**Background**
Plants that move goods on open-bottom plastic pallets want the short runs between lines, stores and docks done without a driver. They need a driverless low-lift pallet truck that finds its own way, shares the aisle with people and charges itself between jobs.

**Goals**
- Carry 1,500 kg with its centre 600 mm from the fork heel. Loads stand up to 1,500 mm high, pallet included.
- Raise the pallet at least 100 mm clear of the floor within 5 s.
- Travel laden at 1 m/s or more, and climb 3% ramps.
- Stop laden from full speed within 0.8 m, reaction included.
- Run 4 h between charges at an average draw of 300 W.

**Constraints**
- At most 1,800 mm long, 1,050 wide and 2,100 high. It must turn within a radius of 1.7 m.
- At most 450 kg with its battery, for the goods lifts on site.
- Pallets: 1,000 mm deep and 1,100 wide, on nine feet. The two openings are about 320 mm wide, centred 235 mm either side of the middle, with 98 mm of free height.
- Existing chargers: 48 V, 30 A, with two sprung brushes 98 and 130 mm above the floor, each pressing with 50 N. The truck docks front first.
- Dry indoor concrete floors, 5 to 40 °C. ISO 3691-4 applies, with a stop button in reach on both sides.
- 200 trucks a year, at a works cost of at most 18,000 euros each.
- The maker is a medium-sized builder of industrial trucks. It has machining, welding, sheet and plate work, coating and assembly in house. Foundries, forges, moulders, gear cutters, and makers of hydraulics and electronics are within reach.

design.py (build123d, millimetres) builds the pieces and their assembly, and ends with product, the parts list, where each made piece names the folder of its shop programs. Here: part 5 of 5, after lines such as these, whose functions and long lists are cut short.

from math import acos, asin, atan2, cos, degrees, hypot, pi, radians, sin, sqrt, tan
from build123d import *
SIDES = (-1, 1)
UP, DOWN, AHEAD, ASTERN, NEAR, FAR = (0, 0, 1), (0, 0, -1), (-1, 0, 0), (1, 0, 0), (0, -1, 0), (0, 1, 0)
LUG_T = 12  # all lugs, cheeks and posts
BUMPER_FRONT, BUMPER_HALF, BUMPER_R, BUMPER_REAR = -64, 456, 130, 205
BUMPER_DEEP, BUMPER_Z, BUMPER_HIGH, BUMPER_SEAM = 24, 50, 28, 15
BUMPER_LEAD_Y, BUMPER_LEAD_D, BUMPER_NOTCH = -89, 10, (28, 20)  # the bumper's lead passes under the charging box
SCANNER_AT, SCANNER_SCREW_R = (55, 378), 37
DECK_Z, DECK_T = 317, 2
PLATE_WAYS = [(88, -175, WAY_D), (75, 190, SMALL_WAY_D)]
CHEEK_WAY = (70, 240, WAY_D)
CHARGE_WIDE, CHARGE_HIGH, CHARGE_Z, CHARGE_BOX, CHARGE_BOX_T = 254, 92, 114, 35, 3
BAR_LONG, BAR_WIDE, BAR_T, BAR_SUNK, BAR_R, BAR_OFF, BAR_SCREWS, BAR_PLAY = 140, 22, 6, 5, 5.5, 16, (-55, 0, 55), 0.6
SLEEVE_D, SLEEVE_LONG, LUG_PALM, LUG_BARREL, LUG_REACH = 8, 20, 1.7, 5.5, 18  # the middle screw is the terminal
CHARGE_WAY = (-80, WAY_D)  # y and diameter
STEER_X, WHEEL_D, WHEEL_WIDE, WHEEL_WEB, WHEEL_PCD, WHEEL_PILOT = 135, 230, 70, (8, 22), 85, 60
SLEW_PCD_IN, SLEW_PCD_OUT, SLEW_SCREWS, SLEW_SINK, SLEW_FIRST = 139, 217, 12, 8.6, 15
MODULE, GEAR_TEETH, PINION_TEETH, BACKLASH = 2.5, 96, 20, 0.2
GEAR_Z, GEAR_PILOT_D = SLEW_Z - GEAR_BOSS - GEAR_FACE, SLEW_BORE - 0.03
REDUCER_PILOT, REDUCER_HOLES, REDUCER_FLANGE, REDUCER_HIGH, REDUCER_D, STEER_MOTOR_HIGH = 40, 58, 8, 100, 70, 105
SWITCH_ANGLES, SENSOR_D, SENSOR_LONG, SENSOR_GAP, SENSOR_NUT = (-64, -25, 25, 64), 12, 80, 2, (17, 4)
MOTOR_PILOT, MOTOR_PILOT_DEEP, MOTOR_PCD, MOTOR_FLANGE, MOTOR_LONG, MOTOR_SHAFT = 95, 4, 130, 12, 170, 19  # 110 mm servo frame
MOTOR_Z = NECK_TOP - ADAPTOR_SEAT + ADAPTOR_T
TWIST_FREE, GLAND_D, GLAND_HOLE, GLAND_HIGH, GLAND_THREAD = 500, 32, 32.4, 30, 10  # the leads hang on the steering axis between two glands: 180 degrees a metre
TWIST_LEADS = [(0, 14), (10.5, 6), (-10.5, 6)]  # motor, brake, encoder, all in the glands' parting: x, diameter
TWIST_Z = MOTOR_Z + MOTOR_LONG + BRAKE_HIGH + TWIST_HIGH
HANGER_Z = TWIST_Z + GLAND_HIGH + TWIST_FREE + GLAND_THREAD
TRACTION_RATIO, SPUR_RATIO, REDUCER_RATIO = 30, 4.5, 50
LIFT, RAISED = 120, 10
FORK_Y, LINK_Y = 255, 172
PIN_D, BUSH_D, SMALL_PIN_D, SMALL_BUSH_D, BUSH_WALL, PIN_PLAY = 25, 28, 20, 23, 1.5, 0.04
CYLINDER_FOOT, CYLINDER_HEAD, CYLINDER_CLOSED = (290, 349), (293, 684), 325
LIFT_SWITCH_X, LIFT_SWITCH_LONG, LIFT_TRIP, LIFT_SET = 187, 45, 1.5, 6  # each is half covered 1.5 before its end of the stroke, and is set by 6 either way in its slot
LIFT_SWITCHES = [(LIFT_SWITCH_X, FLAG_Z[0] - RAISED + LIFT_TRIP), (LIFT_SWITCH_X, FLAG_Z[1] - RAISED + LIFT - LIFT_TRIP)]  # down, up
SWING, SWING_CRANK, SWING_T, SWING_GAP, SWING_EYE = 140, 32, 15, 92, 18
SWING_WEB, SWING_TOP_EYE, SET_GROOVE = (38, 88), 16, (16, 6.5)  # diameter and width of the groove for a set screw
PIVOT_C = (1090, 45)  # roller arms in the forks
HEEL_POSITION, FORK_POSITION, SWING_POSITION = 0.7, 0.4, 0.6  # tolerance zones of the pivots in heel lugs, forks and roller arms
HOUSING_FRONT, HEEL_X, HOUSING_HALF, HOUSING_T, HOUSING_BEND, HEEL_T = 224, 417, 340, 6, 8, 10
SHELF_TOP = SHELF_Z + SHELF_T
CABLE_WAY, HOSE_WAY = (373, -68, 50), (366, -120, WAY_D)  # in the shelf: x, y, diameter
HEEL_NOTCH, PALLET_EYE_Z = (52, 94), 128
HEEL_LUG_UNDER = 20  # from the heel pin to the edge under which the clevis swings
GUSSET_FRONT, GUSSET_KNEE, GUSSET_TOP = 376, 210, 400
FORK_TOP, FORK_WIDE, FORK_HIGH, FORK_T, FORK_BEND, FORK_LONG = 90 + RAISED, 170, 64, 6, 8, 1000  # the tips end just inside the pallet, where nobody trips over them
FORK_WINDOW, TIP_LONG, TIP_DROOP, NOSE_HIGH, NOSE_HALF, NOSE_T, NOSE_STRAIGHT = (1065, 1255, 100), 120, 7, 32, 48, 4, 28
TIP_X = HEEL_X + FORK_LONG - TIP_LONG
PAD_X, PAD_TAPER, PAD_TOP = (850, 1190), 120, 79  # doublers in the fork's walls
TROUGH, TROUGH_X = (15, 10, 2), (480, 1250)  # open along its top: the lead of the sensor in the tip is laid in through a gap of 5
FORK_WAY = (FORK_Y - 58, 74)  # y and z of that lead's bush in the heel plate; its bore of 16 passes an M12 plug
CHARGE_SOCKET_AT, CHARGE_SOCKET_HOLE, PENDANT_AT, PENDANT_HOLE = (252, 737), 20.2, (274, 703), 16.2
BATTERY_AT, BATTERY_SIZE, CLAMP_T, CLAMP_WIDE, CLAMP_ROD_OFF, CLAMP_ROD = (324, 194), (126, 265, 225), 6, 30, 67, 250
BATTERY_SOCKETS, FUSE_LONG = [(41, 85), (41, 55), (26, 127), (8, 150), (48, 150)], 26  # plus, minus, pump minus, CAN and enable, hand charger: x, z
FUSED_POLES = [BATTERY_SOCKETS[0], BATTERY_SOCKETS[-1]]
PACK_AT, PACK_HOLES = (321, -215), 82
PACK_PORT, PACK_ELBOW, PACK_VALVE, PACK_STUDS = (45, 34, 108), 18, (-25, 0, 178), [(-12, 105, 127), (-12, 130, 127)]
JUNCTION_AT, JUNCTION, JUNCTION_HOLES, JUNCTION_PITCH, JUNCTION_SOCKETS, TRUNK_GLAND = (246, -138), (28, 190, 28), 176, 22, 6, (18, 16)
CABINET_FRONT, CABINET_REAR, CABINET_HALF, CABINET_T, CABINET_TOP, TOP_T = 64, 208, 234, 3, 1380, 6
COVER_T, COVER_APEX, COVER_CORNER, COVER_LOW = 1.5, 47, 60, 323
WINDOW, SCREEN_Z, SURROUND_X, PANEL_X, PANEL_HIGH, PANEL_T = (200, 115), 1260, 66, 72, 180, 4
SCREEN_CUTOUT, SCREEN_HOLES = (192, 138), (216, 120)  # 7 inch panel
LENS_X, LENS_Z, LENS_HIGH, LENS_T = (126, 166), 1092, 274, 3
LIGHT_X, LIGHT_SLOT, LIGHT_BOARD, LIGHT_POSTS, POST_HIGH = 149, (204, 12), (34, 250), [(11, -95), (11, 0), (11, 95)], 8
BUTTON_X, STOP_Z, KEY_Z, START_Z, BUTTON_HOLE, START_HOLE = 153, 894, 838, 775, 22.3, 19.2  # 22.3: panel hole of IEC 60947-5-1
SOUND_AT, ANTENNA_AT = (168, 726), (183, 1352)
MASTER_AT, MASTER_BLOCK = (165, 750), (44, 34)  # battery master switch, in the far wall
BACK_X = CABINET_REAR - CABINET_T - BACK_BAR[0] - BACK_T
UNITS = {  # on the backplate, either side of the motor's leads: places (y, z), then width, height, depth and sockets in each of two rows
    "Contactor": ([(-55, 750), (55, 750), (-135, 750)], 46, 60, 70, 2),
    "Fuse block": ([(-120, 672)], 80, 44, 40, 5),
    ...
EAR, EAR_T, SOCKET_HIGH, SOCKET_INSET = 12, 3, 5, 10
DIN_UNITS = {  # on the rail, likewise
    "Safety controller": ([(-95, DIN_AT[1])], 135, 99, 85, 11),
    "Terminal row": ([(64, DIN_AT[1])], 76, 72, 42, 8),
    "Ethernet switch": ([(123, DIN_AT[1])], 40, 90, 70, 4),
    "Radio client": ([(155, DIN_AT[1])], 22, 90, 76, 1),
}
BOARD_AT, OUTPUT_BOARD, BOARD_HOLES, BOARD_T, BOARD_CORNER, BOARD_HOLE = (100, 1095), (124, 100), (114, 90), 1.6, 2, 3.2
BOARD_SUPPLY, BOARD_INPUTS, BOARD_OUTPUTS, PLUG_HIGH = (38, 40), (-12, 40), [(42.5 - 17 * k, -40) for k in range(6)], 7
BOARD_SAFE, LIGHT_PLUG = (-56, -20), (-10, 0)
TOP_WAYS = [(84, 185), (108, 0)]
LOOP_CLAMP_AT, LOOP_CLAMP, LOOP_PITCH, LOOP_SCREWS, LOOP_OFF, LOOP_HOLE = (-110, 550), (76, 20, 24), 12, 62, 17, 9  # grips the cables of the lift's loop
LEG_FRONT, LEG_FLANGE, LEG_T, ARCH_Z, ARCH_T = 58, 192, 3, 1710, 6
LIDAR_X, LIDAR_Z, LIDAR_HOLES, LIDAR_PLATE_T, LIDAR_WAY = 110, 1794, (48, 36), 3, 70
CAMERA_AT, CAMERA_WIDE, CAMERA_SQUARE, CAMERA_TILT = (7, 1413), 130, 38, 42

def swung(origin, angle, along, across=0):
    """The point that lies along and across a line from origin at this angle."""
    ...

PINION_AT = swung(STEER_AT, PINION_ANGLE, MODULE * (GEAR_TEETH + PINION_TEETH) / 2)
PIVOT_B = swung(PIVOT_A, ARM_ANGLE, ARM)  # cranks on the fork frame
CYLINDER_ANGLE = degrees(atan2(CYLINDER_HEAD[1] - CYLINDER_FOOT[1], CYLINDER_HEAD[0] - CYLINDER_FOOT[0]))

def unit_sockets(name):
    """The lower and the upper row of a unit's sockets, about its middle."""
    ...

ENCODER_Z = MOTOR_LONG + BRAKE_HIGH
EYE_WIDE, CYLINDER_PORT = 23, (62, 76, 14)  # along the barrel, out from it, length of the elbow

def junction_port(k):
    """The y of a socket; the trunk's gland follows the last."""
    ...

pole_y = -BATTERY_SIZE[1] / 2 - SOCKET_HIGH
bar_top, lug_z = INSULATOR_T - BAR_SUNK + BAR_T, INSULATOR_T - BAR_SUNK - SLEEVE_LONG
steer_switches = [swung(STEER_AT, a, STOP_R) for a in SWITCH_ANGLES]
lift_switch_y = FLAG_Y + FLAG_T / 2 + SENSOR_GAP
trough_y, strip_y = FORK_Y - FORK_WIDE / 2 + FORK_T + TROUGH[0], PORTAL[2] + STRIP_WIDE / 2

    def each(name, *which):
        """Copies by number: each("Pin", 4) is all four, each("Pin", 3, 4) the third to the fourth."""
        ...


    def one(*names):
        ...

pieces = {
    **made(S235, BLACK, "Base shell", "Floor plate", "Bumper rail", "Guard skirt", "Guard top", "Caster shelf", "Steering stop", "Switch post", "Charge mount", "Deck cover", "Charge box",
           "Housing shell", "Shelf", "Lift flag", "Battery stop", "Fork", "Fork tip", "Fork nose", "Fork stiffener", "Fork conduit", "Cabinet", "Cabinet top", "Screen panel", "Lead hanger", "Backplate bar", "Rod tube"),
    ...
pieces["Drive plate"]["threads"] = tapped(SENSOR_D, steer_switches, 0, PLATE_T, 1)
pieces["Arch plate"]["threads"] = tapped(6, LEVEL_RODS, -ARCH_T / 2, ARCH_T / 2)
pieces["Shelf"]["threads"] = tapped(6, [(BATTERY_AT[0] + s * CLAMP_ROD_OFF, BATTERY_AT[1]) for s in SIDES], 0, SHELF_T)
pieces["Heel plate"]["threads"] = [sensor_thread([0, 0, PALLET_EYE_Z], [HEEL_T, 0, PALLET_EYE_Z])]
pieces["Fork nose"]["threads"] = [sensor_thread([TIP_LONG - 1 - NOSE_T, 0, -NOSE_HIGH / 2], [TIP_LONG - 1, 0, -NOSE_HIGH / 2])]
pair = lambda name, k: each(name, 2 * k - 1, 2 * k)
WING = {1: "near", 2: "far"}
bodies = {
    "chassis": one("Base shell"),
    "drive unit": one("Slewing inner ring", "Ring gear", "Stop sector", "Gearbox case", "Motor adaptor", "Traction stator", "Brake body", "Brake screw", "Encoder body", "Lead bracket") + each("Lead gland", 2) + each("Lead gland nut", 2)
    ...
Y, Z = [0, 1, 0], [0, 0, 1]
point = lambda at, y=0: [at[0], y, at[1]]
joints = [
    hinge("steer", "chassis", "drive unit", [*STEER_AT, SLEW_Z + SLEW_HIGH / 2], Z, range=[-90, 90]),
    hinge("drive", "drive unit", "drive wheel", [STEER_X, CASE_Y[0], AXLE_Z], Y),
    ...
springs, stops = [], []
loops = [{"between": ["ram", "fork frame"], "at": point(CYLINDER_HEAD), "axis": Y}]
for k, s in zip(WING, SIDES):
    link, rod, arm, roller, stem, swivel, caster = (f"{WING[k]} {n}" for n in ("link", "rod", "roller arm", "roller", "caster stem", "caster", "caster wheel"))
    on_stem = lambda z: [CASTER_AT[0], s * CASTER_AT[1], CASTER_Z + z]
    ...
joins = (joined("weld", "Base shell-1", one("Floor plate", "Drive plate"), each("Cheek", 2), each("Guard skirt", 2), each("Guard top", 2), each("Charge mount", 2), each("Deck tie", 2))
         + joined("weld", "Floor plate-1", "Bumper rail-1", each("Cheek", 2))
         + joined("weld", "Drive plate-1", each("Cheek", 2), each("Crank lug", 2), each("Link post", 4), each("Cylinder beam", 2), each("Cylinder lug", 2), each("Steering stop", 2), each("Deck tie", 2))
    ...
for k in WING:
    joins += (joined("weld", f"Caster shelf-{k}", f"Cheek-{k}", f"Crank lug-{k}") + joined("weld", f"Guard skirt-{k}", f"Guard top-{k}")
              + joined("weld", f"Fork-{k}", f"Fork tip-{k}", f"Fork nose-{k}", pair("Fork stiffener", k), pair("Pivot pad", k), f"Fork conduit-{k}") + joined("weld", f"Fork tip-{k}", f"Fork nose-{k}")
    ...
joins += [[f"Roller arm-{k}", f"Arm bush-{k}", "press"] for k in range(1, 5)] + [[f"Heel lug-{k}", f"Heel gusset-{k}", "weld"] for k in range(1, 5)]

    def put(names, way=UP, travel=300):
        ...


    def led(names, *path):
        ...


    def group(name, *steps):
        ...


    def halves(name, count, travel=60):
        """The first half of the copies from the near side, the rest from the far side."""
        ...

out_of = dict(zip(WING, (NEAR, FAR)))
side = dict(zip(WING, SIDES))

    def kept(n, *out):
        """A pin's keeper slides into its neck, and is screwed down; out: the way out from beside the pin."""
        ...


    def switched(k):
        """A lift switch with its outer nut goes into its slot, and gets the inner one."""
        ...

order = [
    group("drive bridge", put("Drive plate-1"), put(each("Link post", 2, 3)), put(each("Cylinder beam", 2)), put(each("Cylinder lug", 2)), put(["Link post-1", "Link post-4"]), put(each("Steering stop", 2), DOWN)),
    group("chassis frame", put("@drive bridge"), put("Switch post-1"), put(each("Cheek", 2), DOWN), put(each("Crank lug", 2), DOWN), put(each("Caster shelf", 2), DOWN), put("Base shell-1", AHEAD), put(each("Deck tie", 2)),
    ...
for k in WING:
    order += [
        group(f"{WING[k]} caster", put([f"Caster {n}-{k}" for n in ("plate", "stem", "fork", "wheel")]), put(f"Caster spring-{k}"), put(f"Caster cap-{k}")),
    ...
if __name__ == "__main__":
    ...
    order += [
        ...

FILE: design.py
        group("cabinet", put("Cabinet-1"), led(each("Clinch nut", 3), (0, 5, 0), (-200, 0, 0)), led(each("Clinch nut", 4, 6), (0, -5, 0), (-200, 0, 0)), put(each("Clinch nut", 7, 8), ASTERN),
              put(each("Backplate bar", 2), AHEAD), put("Lead hanger-1", AHEAD), put("Screen panel-1", AHEAD), put("Cabinet top-1"),
              led("@gland 2", (0, 0, 40), (-300, 0, 0)), put("@gland nut 2", DOWN, 1000), put(each("Grommet", 2)), put("Cable clamp-1", AHEAD), put(each("Cable clamp screw", 2), AHEAD),
              put("@backplate", AHEAD), put(each("Backplate screw", 6), AHEAD), put(one("Touch screen", "Screen glass"), AHEAD), put(each("Screen screw", 4), AHEAD),
              *[step for k in WING for inward in [(0, -15 * side[k], 0)] for step in (
                  led(each("Standoff", 2 + 3 * k, 4 + 3 * k), inward, (0, 0, -40), (-200, 0, 0)), led(f"Light board-{k}", inward, (0, 0, -60), (-200, 0, 0)),
                  led(each("Board screw", 2 + 3 * k, 4 + 3 * k), inward, (0, 0, -40), (-200, 0, 0)), put(f"Light lens-{k}", out_of[k]), put(each("Lens screw", 3 * k - 2, 3 * k), out_of[k]),
                  put([f"Emergency stop body-{k}", f"Emergency stop head-{k}"], out_of[k]), led(f"Emergency stop nut-{k}", inward, (-200, 0, 0)), led(f"Emergency stop contacts-{k}", (0, -3 * side[k], 0), (-200, 0, 0)))],
              put(one("Start button", "Start button cap"), NEAR), led("Start button nut-1", (0, 32, 0), (-200, 0, 0)),
              put(one("Key switch", "Key"), NEAR), led("Key switch nut-1", (0, 15, 0), (-200, 0, 0)), led("Key switch contacts-1", (0, 3, 0), (-200, 0, 0)),
              led("Master switch-1", (0, -12, 0), (-200, 0, 0)), put("Master switch nut-1", FAR), put("Master switch handle-1", FAR),
              put("Antenna-1", NEAR), led("Antenna nut-1", (0, 15, 0), (-40, 0, -150), (0, 0, -60), (-200, 0, 0))),
        group("front cover", put("Front cover-1"), put(each("Screen surround", 2), ASTERN)),
        group("hood", put("Hood front-1"), put(each("Hood foot", 2), ASTERN), put("Hood back-1", ASTERN), put("Hood roof-1")),
        group("lidar", put("Lidar plate-1"), put(one("Lidar", "Lidar window")), put(each("Lidar screw", 4), DOWN)),
        group("arch", put("Arch plate-1"), put(one("Near leg", "Far leg"), DOWN, 400), put("Grommet-3"), put(each("Levelling rod", 3)), put(each("Levelling nut", 3), DOWN, 400),
              put(each("Levelling nut", 4, 6)), put("@lidar"), put(each("Levelling nut", 7, 9)), put("@hood"), put(each("Hood screw", 4), DOWN, 400)),
        group("camera", put("Camera bracket-1"), put(one("Depth camera", "Camera window")), *halves("Camera screw", 4)),
        put("@chassis"), put(one("Cable bush", "Small cable bush")), *[led(f"Cable bush-{1 + k}", (0, -20 * side[k], 0), (400, 0, 0)) for k in WING], put("Cable bush-4", AHEAD),
        *[step for k in WING for step in (put(f"@{WING[k]} caster", DOWN, 400), put(each("Caster screw", 4 * k - 3, 4 * k), DOWN),
                                          led(f"Safety scanner-{k}", (0, 0, -3), (20, 8 * side[k], 0), (300, 0, 0)))],
        put(each("Scanner screw", 6)),
        put(one("Slewing outer ring", "Slewing inner ring"), DOWN, 400), put(each("Outer ring screw", SLEW_SCREWS), DOWN, 400),
        put("@steering reducer"), put(each("Reducer screw", 4)), put("Pinion-1", DOWN, 400), put("Pinion washer-1", DOWN, 400), put("Pinion screw, thread lock-1", DOWN, 400),
        put("@steering gear", DOWN, 400), put("@wheel gearbox", DOWN, 400), put(each("Inner ring screw", SLEW_SCREWS)),
        put(each("Steering switch", 4)), put(each("Steering switch nut", 4)),
        *switched(1),
        led("@fork frame", (0, 0, 48), (600, 0, 0)),
        *[step for k in WING for step in (led(f"Crank shim-{k}", (70, 0, -40), (0, 0, -300)), led(f"Link pin-{k}", (0, -70 * side[k], 0), (0, 0, -300)), *kept(k, (0, 0, -300)),
                                          put(pair("Link shim", k), UP, 500), put(f"Link pin-{4 + k}", out_of[k], 400), *kept(4 + k, (0, 0, 500)))],
        put("Link pin-9", FAR, 500), *kept(9, (0, 0, 60), (-400, 0, 0)), *switched(2),
        put("Motor adaptor-1", UP, 600), put(each("Adaptor screw, thread lock", 6), UP, 600), put("@traction motor", UP, 600), put(each("Motor screw", 4), UP, 600),
        put(one("Steering stator", "Steering rotor"), UP, 500), put(each("Steering motor screw", 4), UP, 500),
        put("Bumper-1", AHEAD), put("@charging plate", AHEAD), put(each("Charge shim", 2)), *halves("Charge box screw", 4, 400), put("Deck cover-1", UP, 600), put(each("Deck screw", 4), UP, 600),
        put("@cabinet", UP, 600), led(each("Foot bar", 2), (0, 0, 20), (-250, 0, 0)), led(each("Cabinet screw", 4), (0, 0, 30), (-250, 0, 0)),
        led("@gland 1", (0, 0, 12), (-300, 0, 0)), led("@gland nut 1", (0, 0, -15), (-8, 0, 0), (0, 50, 0), (-300, 0, 0)),  # the motor's leads come with the cabinet, and are now laid in and plugged
        put("@arch"), led(each("Leg screw", 4), (0, 0, 20), (150, 0, 0)),
        put("@camera", AHEAD), led(each("Bracket screw", 2), (0, 0, 20), (200, 0, 0)),
        led("@front cover", (0, 0, 45), (-300, 0, 0)) | {"turn": {"at": [COVER_APEX, 0, COVER_LOW], "axis": Y, "angle": -8}}, *halves("Cover screw", 6, 300),
        put("Pallet-1", UP, 800), put(each("Test weight", 2), UP, 800),
    ]

    # ------------------------------------------------------------ cables
    def run(body, d, corners):
        """Points along straight runs with round bends."""
        at = [Vector(c) for c in corners]
        ways = [(b - a).normalized() for a, b in zip(at, at[1:])]
        room = [(b - a).length / (1 if k in (0, len(ways) - 1) else 2) for k, (a, b) in enumerate(zip(at, at[1:]))]
        points = [(at[0], ways[0])]
        for k in range(1, len(ways)):
            half = radians(ways[k - 1].get_angle(ways[k])) / 2
            back = min(5 * d * tan(half), room[k - 1], room[k])
            points += [(at[k] - ways[k - 1] * back, ways[k - 1]), (at[k] + ways[k] * back, ways[k])]
        points.append((at[-1], ways[-1]))
        return [[body, list(p), list(way)] for k, (p, way) in enumerate(points) if not k or (p - points[k - 1][0]).length > 0.5]

    def lead(d, finish, *runs):
        """runs: a body and the corners that are fast to it, in turn; between two bodies the cable hangs free."""
        return {"d": d, "finish": finish, "through": [p for body, corners in zip(runs[::2], runs[1::2]) for p in run(body, d, corners)]}

    def port(name, row, k, copy=0):
        places, _, _, deep, _ = {**UNITS, **DIN_UNITS}[name]
        y, z = unit_sockets(name)[row][k]
        return BACK_X - deep - SOCKET_HIGH, places[copy][0] + y, places[copy][1] + z

    def out(start, x, *then):
        """Forward from a socket into the plane x, then on to corners (y, z) in that plane, or (x, y, z)."""
        return [start, *[(x, *c) if len(c) == 2 else c for c in (start[1:], *then)]]

    def wire(d, finish, start, end, x, level=None):
        """From socket to socket in the plane x, in front of the backplate; across at level, or else at the height of its end."""
        square = min(abs(end[1] - start[1]), abs(end[2] - start[2])) > 7 * d
        corners = [(start[1], level), (end[1], level)] if level else [(start[1], end[2])] * square
        return lead(d, finish, "chassis", out(start, x, *corners, end[1:], end))

    def fed(d, finish, start, x, *then):
        return lead(d, finish, "chassis", out(start, x, *then))

    def crossing(d, finish, corners, slot, way, *then):
        """From the cabinet to a slot of the clamp, through the slack loop, and up through the shelf."""
        wx, wy = CABLE_WAY[0] + way[0], CABLE_WAY[1] + way[1]
        return lead(d, finish, "chassis", [*corners, (clamp_x, clamp_y[slot], 470)], "fork frame", [(wx, wy, 468), *[(wx, wy, c) if isinstance(c, int) else c for c in then]])

    def to_clamp(start, x, slot, level=None):
        """Down the cabinet, across it at level, and back to above a slot of the clamp."""
        return out(start, x, *[(start[1], level), (clamp_y[slot], level)] if level else [(start[1], 604)], (clamp_x, clamp_y[slot], 600))

    def to_box(k, z):
        """Down onto a socket of the junction box, or into its gland."""
        x, y = JUNCTION_AT[0], JUNCTION_AT[1] + junction_port(k)
        return [(x, y, z), (x, y, SHELF_TOP + JUNCTION[2] + (SOCKET_HIGH if k < JUNCTION_SOCKETS else TRUNK_GLAND[1]))]

    RED, DARK, GREY, GREEN, ORANGE, YELLOW = "red plastic", "black rubber", "grey plastic", "green plastic", "orange plastic", "yellow plastic"
    LOW, HIGH = 0, 1
    fuses, branch, precharge, converter, traction, steering, computer, safety, terminal, network, radio, voice = [lambda *a, name=name: port(name, *a) for name in (
        "Fuse block", "Branch fuse block", "Precharge unit", "Converter", "Traction drive", "Steering drive", "Vehicle computer", "Safety controller", "Terminal row", "Ethernet switch", "Radio client", "Voice unit")]
    main_contactor, pump_contactor, charge_contactor = [lambda *a, copy=copy: port("Contactor", *a, copy) for copy in range(3)]
    plug = lambda at: (BACK_X - POST_HIGH - BOARD_T - PLUG_HIGH, BOARD_AT[0] - at[0], BOARD_AT[1] + at[1])
    near_light, charge_coil, voice_out, far_light, valve_out, pump_coil = map(plug, BOARD_OUTPUTS)
    contacts_at = lambda z, s=-1: (BUTTON_X - 10, s * (CABINET_HALF - 37), z)
    master_y = CABINET_HALF - 13 - MASTER_BLOCK[1] / 2
    clamp_x, clamp_y = CABINET_REAR - CABINET_T - LOOP_OFF, [LOOP_CLAMP_AT[0] + (k - 1.5) * LOOP_PITCH for k in range(4)]
    cell = [(BATTERY_AT[0] + x, BATTERY_AT[1] + pole_y - FUSE_LONG * ((x, z) in FUSED_POLES), SHELF_TOP + z) for x, z in BATTERY_SOCKETS]
    on_pack = lambda p, dx=0: (PACK_AT[0] + p[0] + dx, PACK_AT[1] + p[1], SHELF_TOP + p[2])
    studs, valve = [on_pack(p, 6) for p in PACK_STUDS], on_pack(PACK_VALVE)
    elbow = swung(CYLINDER_FOOT, CYLINDER_ANGLE, CYLINDER_PORT[0] - CYLINDER_PORT[2], -CYLINDER_PORT[1])
    (near_x, near_y, _), (far_x, far_y, _) = PLATE_WAYS
    motor_top, switch_top, steer_top = MOTOR_Z + ENCODER_Z, GEAR_Z + SENSOR_GAP + SENSOR_LONG, DECK_Z + REDUCER_HIGH + STEER_MOTOR_HIGH
    screen_low = SCREEN_Z - SCREEN_CUTOUT[1] / 2 + 1
    camera_back = [point(swung(CAMERA_AT, CAMERA_TILT, 12, -CAMERA_SQUARE / 2 - n)) for n in (0, 15)]
    in_leg = (LEG_FRONT + 9, CABINET_HALF - 10)
    scanner_way = lambda s: [(CHEEK_WAY[0], s * 292, CHEEK_WAY[1]), (CHEEK_WAY[0], s * 292, 150), (CHEEK_WAY[0], s * (SCANNER_AT[1] - 26), 150)]

    def twisting(k, finish, corners, top, *then):
        """Up the cabinet to top, down through the upper gland, free inside the guard, and through the lower gland to the motor."""
        x, y, d = STEER_X + TWIST_LEADS[k][0], 0, TWIST_LEADS[k][1]
        return lead(d, finish, "chassis", [*corners, (*corners[-1][:2], top), (x, y, top), (x, y, HANGER_Z - GLAND_THREAD)],
                    "drive unit", [(x, y, c) if isinstance(c, int) else c for c in (TWIST_Z + GLAND_HIGH, *then)])

    def charging(start, x, y, s, drop):
        """Down through the drive plate and the front wall to the lug of a charging bar."""
        z, lug = CHARGE_Z + s * 6, (LUG_BARREL / 2 - CHARGE_BOX - lug_z, -LUG_REACH, CHARGE_Z + s * BAR_OFF)
        return fed(6, RED if s > 0 else DARK, start, x, (start[1], 620), (y, 520), (y, 290), (drop, -140, 200), (drop, CHARGE_WAY[0] - 45, z), (drop, CHARGE_WAY[0], z), (lug[0], CHARGE_WAY[0], z), (lug[0], lug[1] - 25, lug[2]), lug)

    def lift_lead(start, x, switch, *via):
        """Down behind the steering motor to a lift switch."""
        end = lift_switch_y + LIFT_SWITCH_LONG
        return fed(3, DARK, start, x, *via, point(switch, end + 12), point(switch, end))

    def steer_lead(start, x, k, *via):
        return fed(4, YELLOW, start, x, *via, (*steer_switches[k], via[-1][-1]), (*steer_switches[k], switch_top))

    def light_lead(s, start, x):
        at = LIGHT_X + LIGHT_PLUG[0]
        return fed(3, DARK, start, x, (start[1], LENS_Z), (s * 180, LENS_Z), (at, s * 195, LENS_Z), (at, s * (CABINET_HALF - CABINET_T - POST_HIGH - BOARD_T - PLUG_HIGH), LENS_Z))

    def fork_lead(s, way, socket, level):
        """From the sensor in a fork's tip, along the conduit and through the heel plate, to the junction box."""
        y, (x, z) = s * FORK_WAY[0], swung((TIP_X, FORK_TOP - FORK_T), -TIP_DROOP, TIP_LONG - 2 - SENSOR_LONG, -NOSE_HIGH / 2)
        wx, wy, laid = CABLE_WAY[0] + way[0], CABLE_WAY[1] + way[1], (s * (trough_y - TROUGH[0] / 2), PAD_TOP + TROUGH[2] + 2)
        return lead(4, DARK, "fork frame", [(x, s * FORK_Y, z), (x - 30, s * FORK_Y, z + 4), (x - 30, *laid), (TROUGH_X[0] - 15, *laid), (HEEL_X + 15, y, FORK_WAY[1]), (wx, y, FORK_WAY[1]),
                                            (wx, y, 200), (wx, wy, 240), (wx, wy, level), *to_box(socket, level)])

    # 48 V: battery, 30 Ah, 150 A for 10 s; the greatest draw is 124 A, since the pump runs only at standstill. A 125 A fuse sits on its plus pole;
    #   16 mm2 go on through the master switch to the fuse block and its minus rail. The key switch opens the battery's own contactor.
    #   100 A fuse, main contactor: traction drive (40 A, 100 A peak) and branch fuse block.
    #     15 A fuse: steering drive (7 A, 20 A peak).  40 A fuse, pump contactor: pump (28 A).
    #   3 A fuse, precharge unit: fills both drives' capacitors through 22 ohm before the main contactor closes.
    #   40 A fuse, charge contactor: charging bars (30 A, dead until docked).  10 A fuse: converter.
    #   Charging socket (30 A, twin lead 3 mm2): to the battery's charger port, so that a flat truck can be charged; a 30 A fuse sits on that port's plus pole.
    # 24 V: converter, 8 A, to the terminal row: computer, screen, Ethernet switch (it powers lidar, camera and radio), safety controller, output board, sensors.
    # Traction motor (4 x 6 mm2, torsion cable): traction drive. Steering motor: steering drive. Both drives and the battery: CAN to the computer.
    # Safety controller, inputs: both stop buttons, bumper, both scanners, both motors' absolute encoders (each passed on to its drive, which commutates by it), four steering switches,
    #   the main contactor's mirror contact, the traction drive's request to release the brake, and through the terminal row key switch, start button, fork tip sensors and the pendant's enabling switch.
    # Its outputs: the brake's coil (1 A, both poles switched and tested), torque-off and logic supply of both drives, main contactor, precharge, the scanners' fields,
    #   and the board's safe rail for lowering valve and pump contactor.
    #   Every stop (scanners, bumper, fork tips, a button, a fault) drops the brake and cuts torque and safe rail; a button also opens the main contactor.
    #   The brake stops the laden truck from 1 m/s, its full speed, within 0.4 m on the level; at full speed the scanners' field is 0.9 m long. Forks first it holds 0.3 m/s (0.1 m, against the sensors' 0.3 m).
    #   The fields follow the speed and the steering encoder's angle; if that angle and the steering switches' code differ by over 3 degrees, the truck stops.
    # Lift switches: terminal row, to the computer. Fork and pallet sensors, pendant, lowering valve, the battery's CAN and enable: junction box, and its trunk to the terminal row.
    #   The trunk's cores: 1 and 2 feed the three sensors and the pendant, 3 to 5 are the sensors' outputs, 6 and 7 the valve, 8 to 11 the battery, 12 to 15 the pendant; 16 is spare.
    # Pump and charge contactors, lowering valve, both light boards, voice unit: output board.
    # Computer, safety controller, screen, lidar, camera and radio: Ethernet switch.
    # Fixed leads cross the steering axis in front of the lead guard, and are tied to its slots; only the battery's plus lead passes behind the motor, along the cabinet's back.
    cables = [
        # 48 V
        crossing(8, RED, [(clamp_x - 8, master_y, MASTER_AT[1] - MASTER_BLOCK[0] / 2), (clamp_x - 8, master_y, 618), (clamp_x, clamp_y[0], 618)], 0, (-4, -10), 578, cell[0]),
        crossing(8, DARK, to_clamp(fuses(LOW, 2), 122, 1), 1, (-2, 2), 548, cell[1]),
        crossing(7, RED, out(pump_contactor(LOW, 0), 82, (-52, pump_contactor(LOW, 0)[2]), (-52, 625), (clamp_x, clamp_y[3], 600)), 3, (-16, -6), 536, (376, studs[0][1], 574), (376, *studs[0][1:]), studs[0]),
        lead(7, DARK, "fork frame", [cell[2], (cell[2][0], *studs[1][1:]), studs[1]]),
        wire(8, RED, fuses(HIGH, 3), (MASTER_AT[0] - MASTER_BLOCK[0] / 2, master_y, MASTER_AT[1]), 105),
        wire(8, RED, fuses(LOW, 4), main_contactor(LOW, 1), 86),
        wire(8, RED, main_contactor(HIGH, 0), traction(LOW, 1), 92),
        wire(8, DARK, fuses(HIGH, 1), traction(LOW, 2), 94),
        wire(7, RED, branch(HIGH, 1), main_contactor(LOW, 0), 58),
        wire(6, DARK, fuses(HIGH, 2), branch(LOW, 1), 76),
        wire(4, RED, precharge(LOW, 0), fuses(LOW, 0), 64),
        wire(4, RED, branch(HIGH, 2), precharge(LOW, 1), 132),
        wire(7, RED, pump_contactor(LOW, 1), branch(LOW, 0), 96),
        wire(7, DARK, branch(HIGH, 0), steering(LOW, 1), 120),
        wire(6, RED, fuses(HIGH, 0), charge_contactor(LOW, 1), 98),
        charging(charge_contactor(LOW, 0), near_x - 7, near_y + 9, 1, 30),
        charging(fuses(LOW, 1), near_x + 7, near_y + 9, -1, 42),
        lead(8, DARK, "fork frame", [cell[4], (cell[4][0], -42, cell[4][2]), (CHARGE_SOCKET_AT[0] + 80, -90, 705), (CHARGE_SOCKET_AT[0], -160, CHARGE_SOCKET_AT[1]), point(CHARGE_SOCKET_AT, 16 - HOUSING_HALF)]),
        wire(6, DARK, converter(HIGH, 1), fuses(HIGH, 4), 111, 760),
        # motors
        twisting(0, ORANGE, out(traction(LOW, 0), 94, (traction(LOW, 0)[1], 884), (-182, 935)), 1312, 632, (STEER_X, -59, 580), (STEER_X, -63, MOTOR_Z + MOTOR_LONG - 22)),
        twisting(1, YELLOW, out(safety(HIGH, 1), 82, (safety(HIGH, 1)[1], 1100), (118, -170, 1150)), 1336, 634, (STEER_X + 24, 24, 590), (STEER_X + 24, 24, motor_top)),  # brake
        twisting(2, GREEN, out(safety(HIGH, 3), 82, (safety(HIGH, 3)[1], 1100), (116, -120, 1150)), 1276, motor_top + 26),
        wire(5, GREEN, traction(HIGH, 1), safety(HIGH, 2), 84),
        fed(7, ORANGE, steering(LOW, 2), PINION_AT[0], (steering(LOW, 2)[1], 640), (PINION_AT[1] - 9, 560), (PINION_AT[1] - 9, steer_top)),
        fed(5, GREEN, safety(LOW, 8), 80, (safety(LOW, 8)[1], 805), (PINION_AT[1] + 9, 805), (PINION_AT[1] + 9, 640), (PINION_AT[0], PINION_AT[1] + 9, 560), (PINION_AT[0], PINION_AT[1] + 9, steer_top)),
        wire(5, GREEN, steering(HIGH, 3), safety(HIGH, 9), 84, 922),
        # safety chain
        wire(4, YELLOW, contacts_at(STOP_Z), safety(HIGH, 0), 84),
        wire(4, YELLOW, contacts_at(STOP_Z, 1), safety(HIGH, 10), 86),
        fed(6, YELLOW, safety(LOW, 0), near_x - 8, (safety(LOW, 0)[1], 912), (near_y - 8, 608), (near_y - 8, CHEEK_WAY[1]), *scanner_way(-1)),
        fed(6, YELLOW, safety(LOW, 4), far_x, (safety(LOW, 4)[1], 860), (far_y, 860), (far_y, CHEEK_WAY[1]), *scanner_way(1)),
        fed(4, YELLOW, safety(LOW, 2), 78, (safety(LOW, 2)[1], 912), (near_x + 6, near_y - 7, 512), (near_x + 6, near_y - 7, 280), (54, -160, 200), (54, -160, CHARGE_Z), (54, BUMPER_LEAD_Y, CHARGE_Z),
            (-16, BUMPER_LEAD_Y, CHARGE_Z), (-16, BUMPER_LEAD_Y, BUMPER_Z), (BUMPER_FRONT + BUMPER_DEEP, BUMPER_LEAD_Y, BUMPER_Z)),
        steer_lead(safety(LOW, 1), 76, 0, (safety(LOW, 1)[1], 632), (-126, 560), (-126, 385)),
        steer_lead(safety(LOW, 5), 70, 1, (safety(LOW, 5)[1], 672), (-95, 560), (-95, 385), (200, -92, 385)),
        steer_lead(safety(LOW, 6), 86, 2, (safety(LOW, 6)[1], 775), (80, 775), (80, 590), (160, 80, 560), (198, 58, 545), (198, 58, 385)),
        steer_lead(safety(LOW, 7), 90, 3, (safety(LOW, 7)[1], 755), (92, 755), (92, 580), (150, 104, 560), (150, 104, 358)),
        wire(5, YELLOW, traction(HIGH, 4), safety(HIGH, 8), 86),
        wire(5, YELLOW, steering(HIGH, 1), safety(HIGH, 5), 64),
        wire(4, YELLOW, main_contactor(HIGH, 1), safety(HIGH, 7), 86),
        wire(4, YELLOW, safety(LOW, 10), precharge(HIGH, 0), 90),
        wire(4, YELLOW, safety(HIGH, 6), plug(BOARD_SAFE), 90),
        wire(6, YELLOW, safety(LOW, 3), terminal(LOW, 1), 78),
        # 24 V and signals
        wire(5, DARK, terminal(LOW, 4), converter(HIGH, 0), 130),
        wire(4, DARK, terminal(HIGH, 1), safety(LOW, 9), 90),
        wire(5, DARK, plug(BOARD_SUPPLY), terminal(HIGH, 3), 120),
        wire(4, DARK, terminal(HIGH, 5), network(HIGH, 0), 104),
        wire(7, GREY, terminal(HIGH, 0), computer(LOW, 4), 111),
        fed(4, DARK, terminal(HIGH, 4), 96, (terminal(HIGH, 4)[1], screen_low)),
        wire(4, GREY, terminal(LOW, 0), contacts_at(KEY_Z), 112),
        wire(4, GREY, (BUTTON_X - 9.5, 22 - CABINET_HALF, START_Z), terminal(HIGH, 2), 76),
        lift_lead(terminal(LOW, 3), 98, LIFT_SWITCHES[0], (terminal(LOW, 3)[1], 612), (150, 122, 580), (150, 122, 400), (160, 135, LIFT_SWITCHES[0][1])),
        lift_lead(terminal(LOW, 7), 130, LIFT_SWITCHES[1], (terminal(LOW, 7)[1], 612), (LIFT_SWITCH_X, 135, 570)),
        wire(5, GREY, computer(LOW, 3), traction(HIGH, 2), 86),
        wire(5, GREY, steering(LOW, 0), traction(LOW, 4), 112),
        wire(5, GREY, plug(BOARD_INPUTS), computer(HIGH, 4), 102),
        wire(4, DARK, terminal(HIGH, 7), valve_out, 132),
        wire(4, DARK, pump_coil, pump_contactor(HIGH, 1), 92),
        wire(4, DARK, charge_contactor(HIGH, 1), charge_coil, 70),
        wire(4, DARK, voice_out, voice(HIGH, 0), 142),
        light_lead(-1, near_light, 106),
        light_lead(1, far_light, 156),
        # network
        wire(5, GREEN, network(LOW, 1), computer(LOW, 2), 78),
        wire(5, GREEN, safety(HIGH, 4), network(LOW, 0), 58),
        wire(4, GREEN, radio(LOW, 0), network(LOW, 2), 98),
        fed(5, GREEN, network(HIGH, 1), 96, (network(HIGH, 1)[1], 1016), (90, 1150), (90, screen_low)),
        fed(5, DARK, network(HIGH, 3), 102, (network(HIGH, 3)[1], 1012), (TOP_WAYS[1][0], 30, 1150), (*TOP_WAYS[1], 1190), (*TOP_WAYS[1], camera_back[1][2]), *camera_back[::-1]),
        fed(5, DARK, network(HIGH, 2), 86, (network(HIGH, 2)[1], 1012), (*TOP_WAYS[0], 1150), (*TOP_WAYS[0], CABINET_TOP + 15), (*in_leg, CABINET_TOP + 55),
            (*in_leg, ARCH_Z - 65), (*TOP_WAYS[0], ARCH_Z - 24), (*TOP_WAYS[0], ARCH_Z + 28), (LIDAR_X, 100, LIDAR_Z + 9), (LIDAR_X, 32.5, LIDAR_Z + 9)),
        fed(3, DARK, radio(HIGH, 0), 94, (radio(HIGH, 0)[1], 1150), point(ANTENNA_AT, radio(HIGH, 0)[1]), point(ANTENNA_AT, 12 - CABINET_HALF)),
        # fork frame
        crossing(9, GREY, to_clamp(terminal(LOW, 2), 66, 2, 716), 2, (6, 14), 632, *to_box(JUNCTION_SOCKETS, 632)),
        lead(5, GREY, "fork frame", [point(PENDANT_AT, 14 - HOUSING_HALF), point(PENDANT_AT, -280), *to_box(0, PENDANT_AT[1])]),
        lead(4, DARK, "fork frame", [valve, (*valve[:2], 700), *to_box(1, 700)]),
        fork_lead(-1, (12, -12), 2, 628),
        fork_lead(1, (10, 4), 3, 640),
        lead(4, DARK, "fork frame", [(HEEL_X - 1 - SENSOR_LONG, 0, PALLET_EYE_Z), (HEEL_X - 19 - SENSOR_LONG, 0, PALLET_EYE_Z), (HEEL_X - 19 - SENSOR_LONG, -40, PALLET_EYE_Z), (CABLE_WAY[0] + 16, -40, PALLET_EYE_Z),
            (CABLE_WAY[0] + 16, CABLE_WAY[1], 240), (CABLE_WAY[0] + 16, CABLE_WAY[1], 620), *to_box(4, 620)]),
        lead(4, GREY, "fork frame", [cell[3], (cell[3][0], -45, cell[3][2]), (cell[3][0], -80, 664), *to_box(5, 664)]),
        lead(12, DARK, "fork frame", [(*HOSE_WAY[:2], SHELF_TOP + PACK_PORT[2] - PACK_ELBOW), (*HOSE_WAY[:2], 290)], "barrel", [point((elbow[0], 290)), point(elbow)]),  # hose SAE 100R7, 6 mm bore, 190 bar, least radius 35
        lead(2.5, "light grey plastic", "fork frame", [(CHARGE_SOCKET_AT[0] + dx, -HOUSING_HALF - 8, CHARGE_SOCKET_AT[1] - drop) for dx, drop in ((0, 15), (10, 72), (10, 137), (16, 167))]),  # the cap's lanyard
    ]
    # the clevises swing close under the heel lugs, and the roller arms under the forks' tops: their pivots are placed from those faces
    arm_rim = (SWING_EYE + SWING_TOP_EYE) / 2
    arm_edges = [swung((SWING / 2, SWING_CRANK / 2), degrees(atan2(SWING, SWING_CRANK)), arm_rim), (-arm_rim, SWING_CRANK / 2)]  # both run into its upper eye
    tolerances = {
        "Heel lug": {"datums": [[GUSSET_FRONT, -LUG_T / 2, PIVOT_B[1]], [GUSSET_FRONT, 0, PIVOT_B[1] - HEEL_LUG_UNDER]],
                     "features": [{"at": point(PIVOT_B), "d": PIN_D, "size": "H7", "position": HEEL_POSITION}]},
        "Fork": {"datums": [[PIVOT_C[0], (SWING_GAP + SWING_T) / 2, FORK_TOP - FORK_T]],
                 "features": [{"at": point(PIVOT_C, s * (FORK_WIDE - FORK_T) / 2), "d": SMALL_PIN_D, "size": "H7", "position": FORK_POSITION} for s in SIDES]},
        "Roller arm": {"datums": [[SWING / 2, -SWING_T / 2, 0], *map(point, arm_edges)],
                       "features": [{"at": [0, 0, 0], "d": SMALL_BUSH_D, "size": "H7", "position": SWING_POSITION}]},
    }
    product = {
        "name": "Autonomous pallet truck, 1,500 kg",
        "yearly": 200,
        "pieces": pieces,
        "tolerances": tolerances,
        "bodies": bodies,
        "joins": joins,
        "joints": joints,
        "loops": loops,
        "stops": stops,
        "springs": springs,
        "bends": [[strip, "Cabinet-1"] for strip in ("Side gap strip-1", "Side gap strip-2", "Top gap strip-1")],
        "couples": [{"follows": "gearbox shaft", "drive": "drive", "ratio": TRACTION_RATIO / SPUR_RATIO, "between": ["Gearbox shaft-1", "Gearbox output-1"], "unit": True},
                    {"follows": "traction rotor", "drive": "gearbox shaft", "ratio": -SPUR_RATIO, "between": ["Gearbox input-1", "Gearbox shaft-1"], "unit": True},
                    {"follows": "pinion", "drive": "steer", "ratio": -GEAR_TEETH / PINION_TEETH, "between": ["Pinion-1", "Ring gear-1"]},
                    {"follows": "steering rotor", "drive": "pinion", "ratio": REDUCER_RATIO, "between": ["Steering reducer input-1", "Steering reducer output-1"], "unit": True}],
        "drives": [{"joint": "steer", "by": ["Steering stator-1", "Steering rotor-1"], "rated": 120, "peak": 300, "speed": 60, "brake": False},
                   {"joint": "drive", "by": ["Traction stator-1", "Traction rotor-1"], "rated": 130, "peak": 330, "speed": 600, "brake": True},
                   # the rated load takes 101 bar at the top, with the bushes' friction; rated is 115 bar and peak the relief valve's 125, less 5% for the seals; its brake is the pack's check valve
                   {"joint": "lift", "by": ["Cylinder barrel-1", "Cylinder rod-1"], "rated": 21400, "peak": 23300, "speed": 30, "brake": True}],
        "tools": [{"on": "Fork-1", "at": [HEEL_X + 600, -FORK_Y, FORK_TOP], "payload_kg": 750}, {"on": "Fork-2", "at": [HEEL_X + 600, FORK_Y, FORK_TOP], "payload_kg": 750}],
        "rolls": {"along": list(AHEAD), "driven_by": "drive",
                  "wheels": [["drive", "Drive tyre-1"]] + [[f"{WING[k]} {n}", f"{tyre}-{k}"] for k in WING for n, tyre in (("roller", "Roller tread"), ("caster wheel", "Caster wheel"))]},
        "cables": cables,
        "order": order,
        "show": [{"move": {"lift": LIFT - RAISED}, "seconds": 1.5}, {"light": True, "seconds": 0.3}, {"move": {"drive": -400}, "seconds": 1.5},
                 {"move": {"steer": 90}, "seconds": 0.8}, {"move": {"steer": 0}, "seconds": 0.8}, {"move": {"lift": 0}, "seconds": 1.3}],
        "carries": [{"on": each("Fork", 2), "newtons": 14700}],
        "spec": {"size": [1480, 912, 1855], "grams": 382000,
                 "volts": 48, "watts": 300, "run_hours": 4, "loads": [{"in": "Cylinder barrel-1", "bar": 150}]},
    }
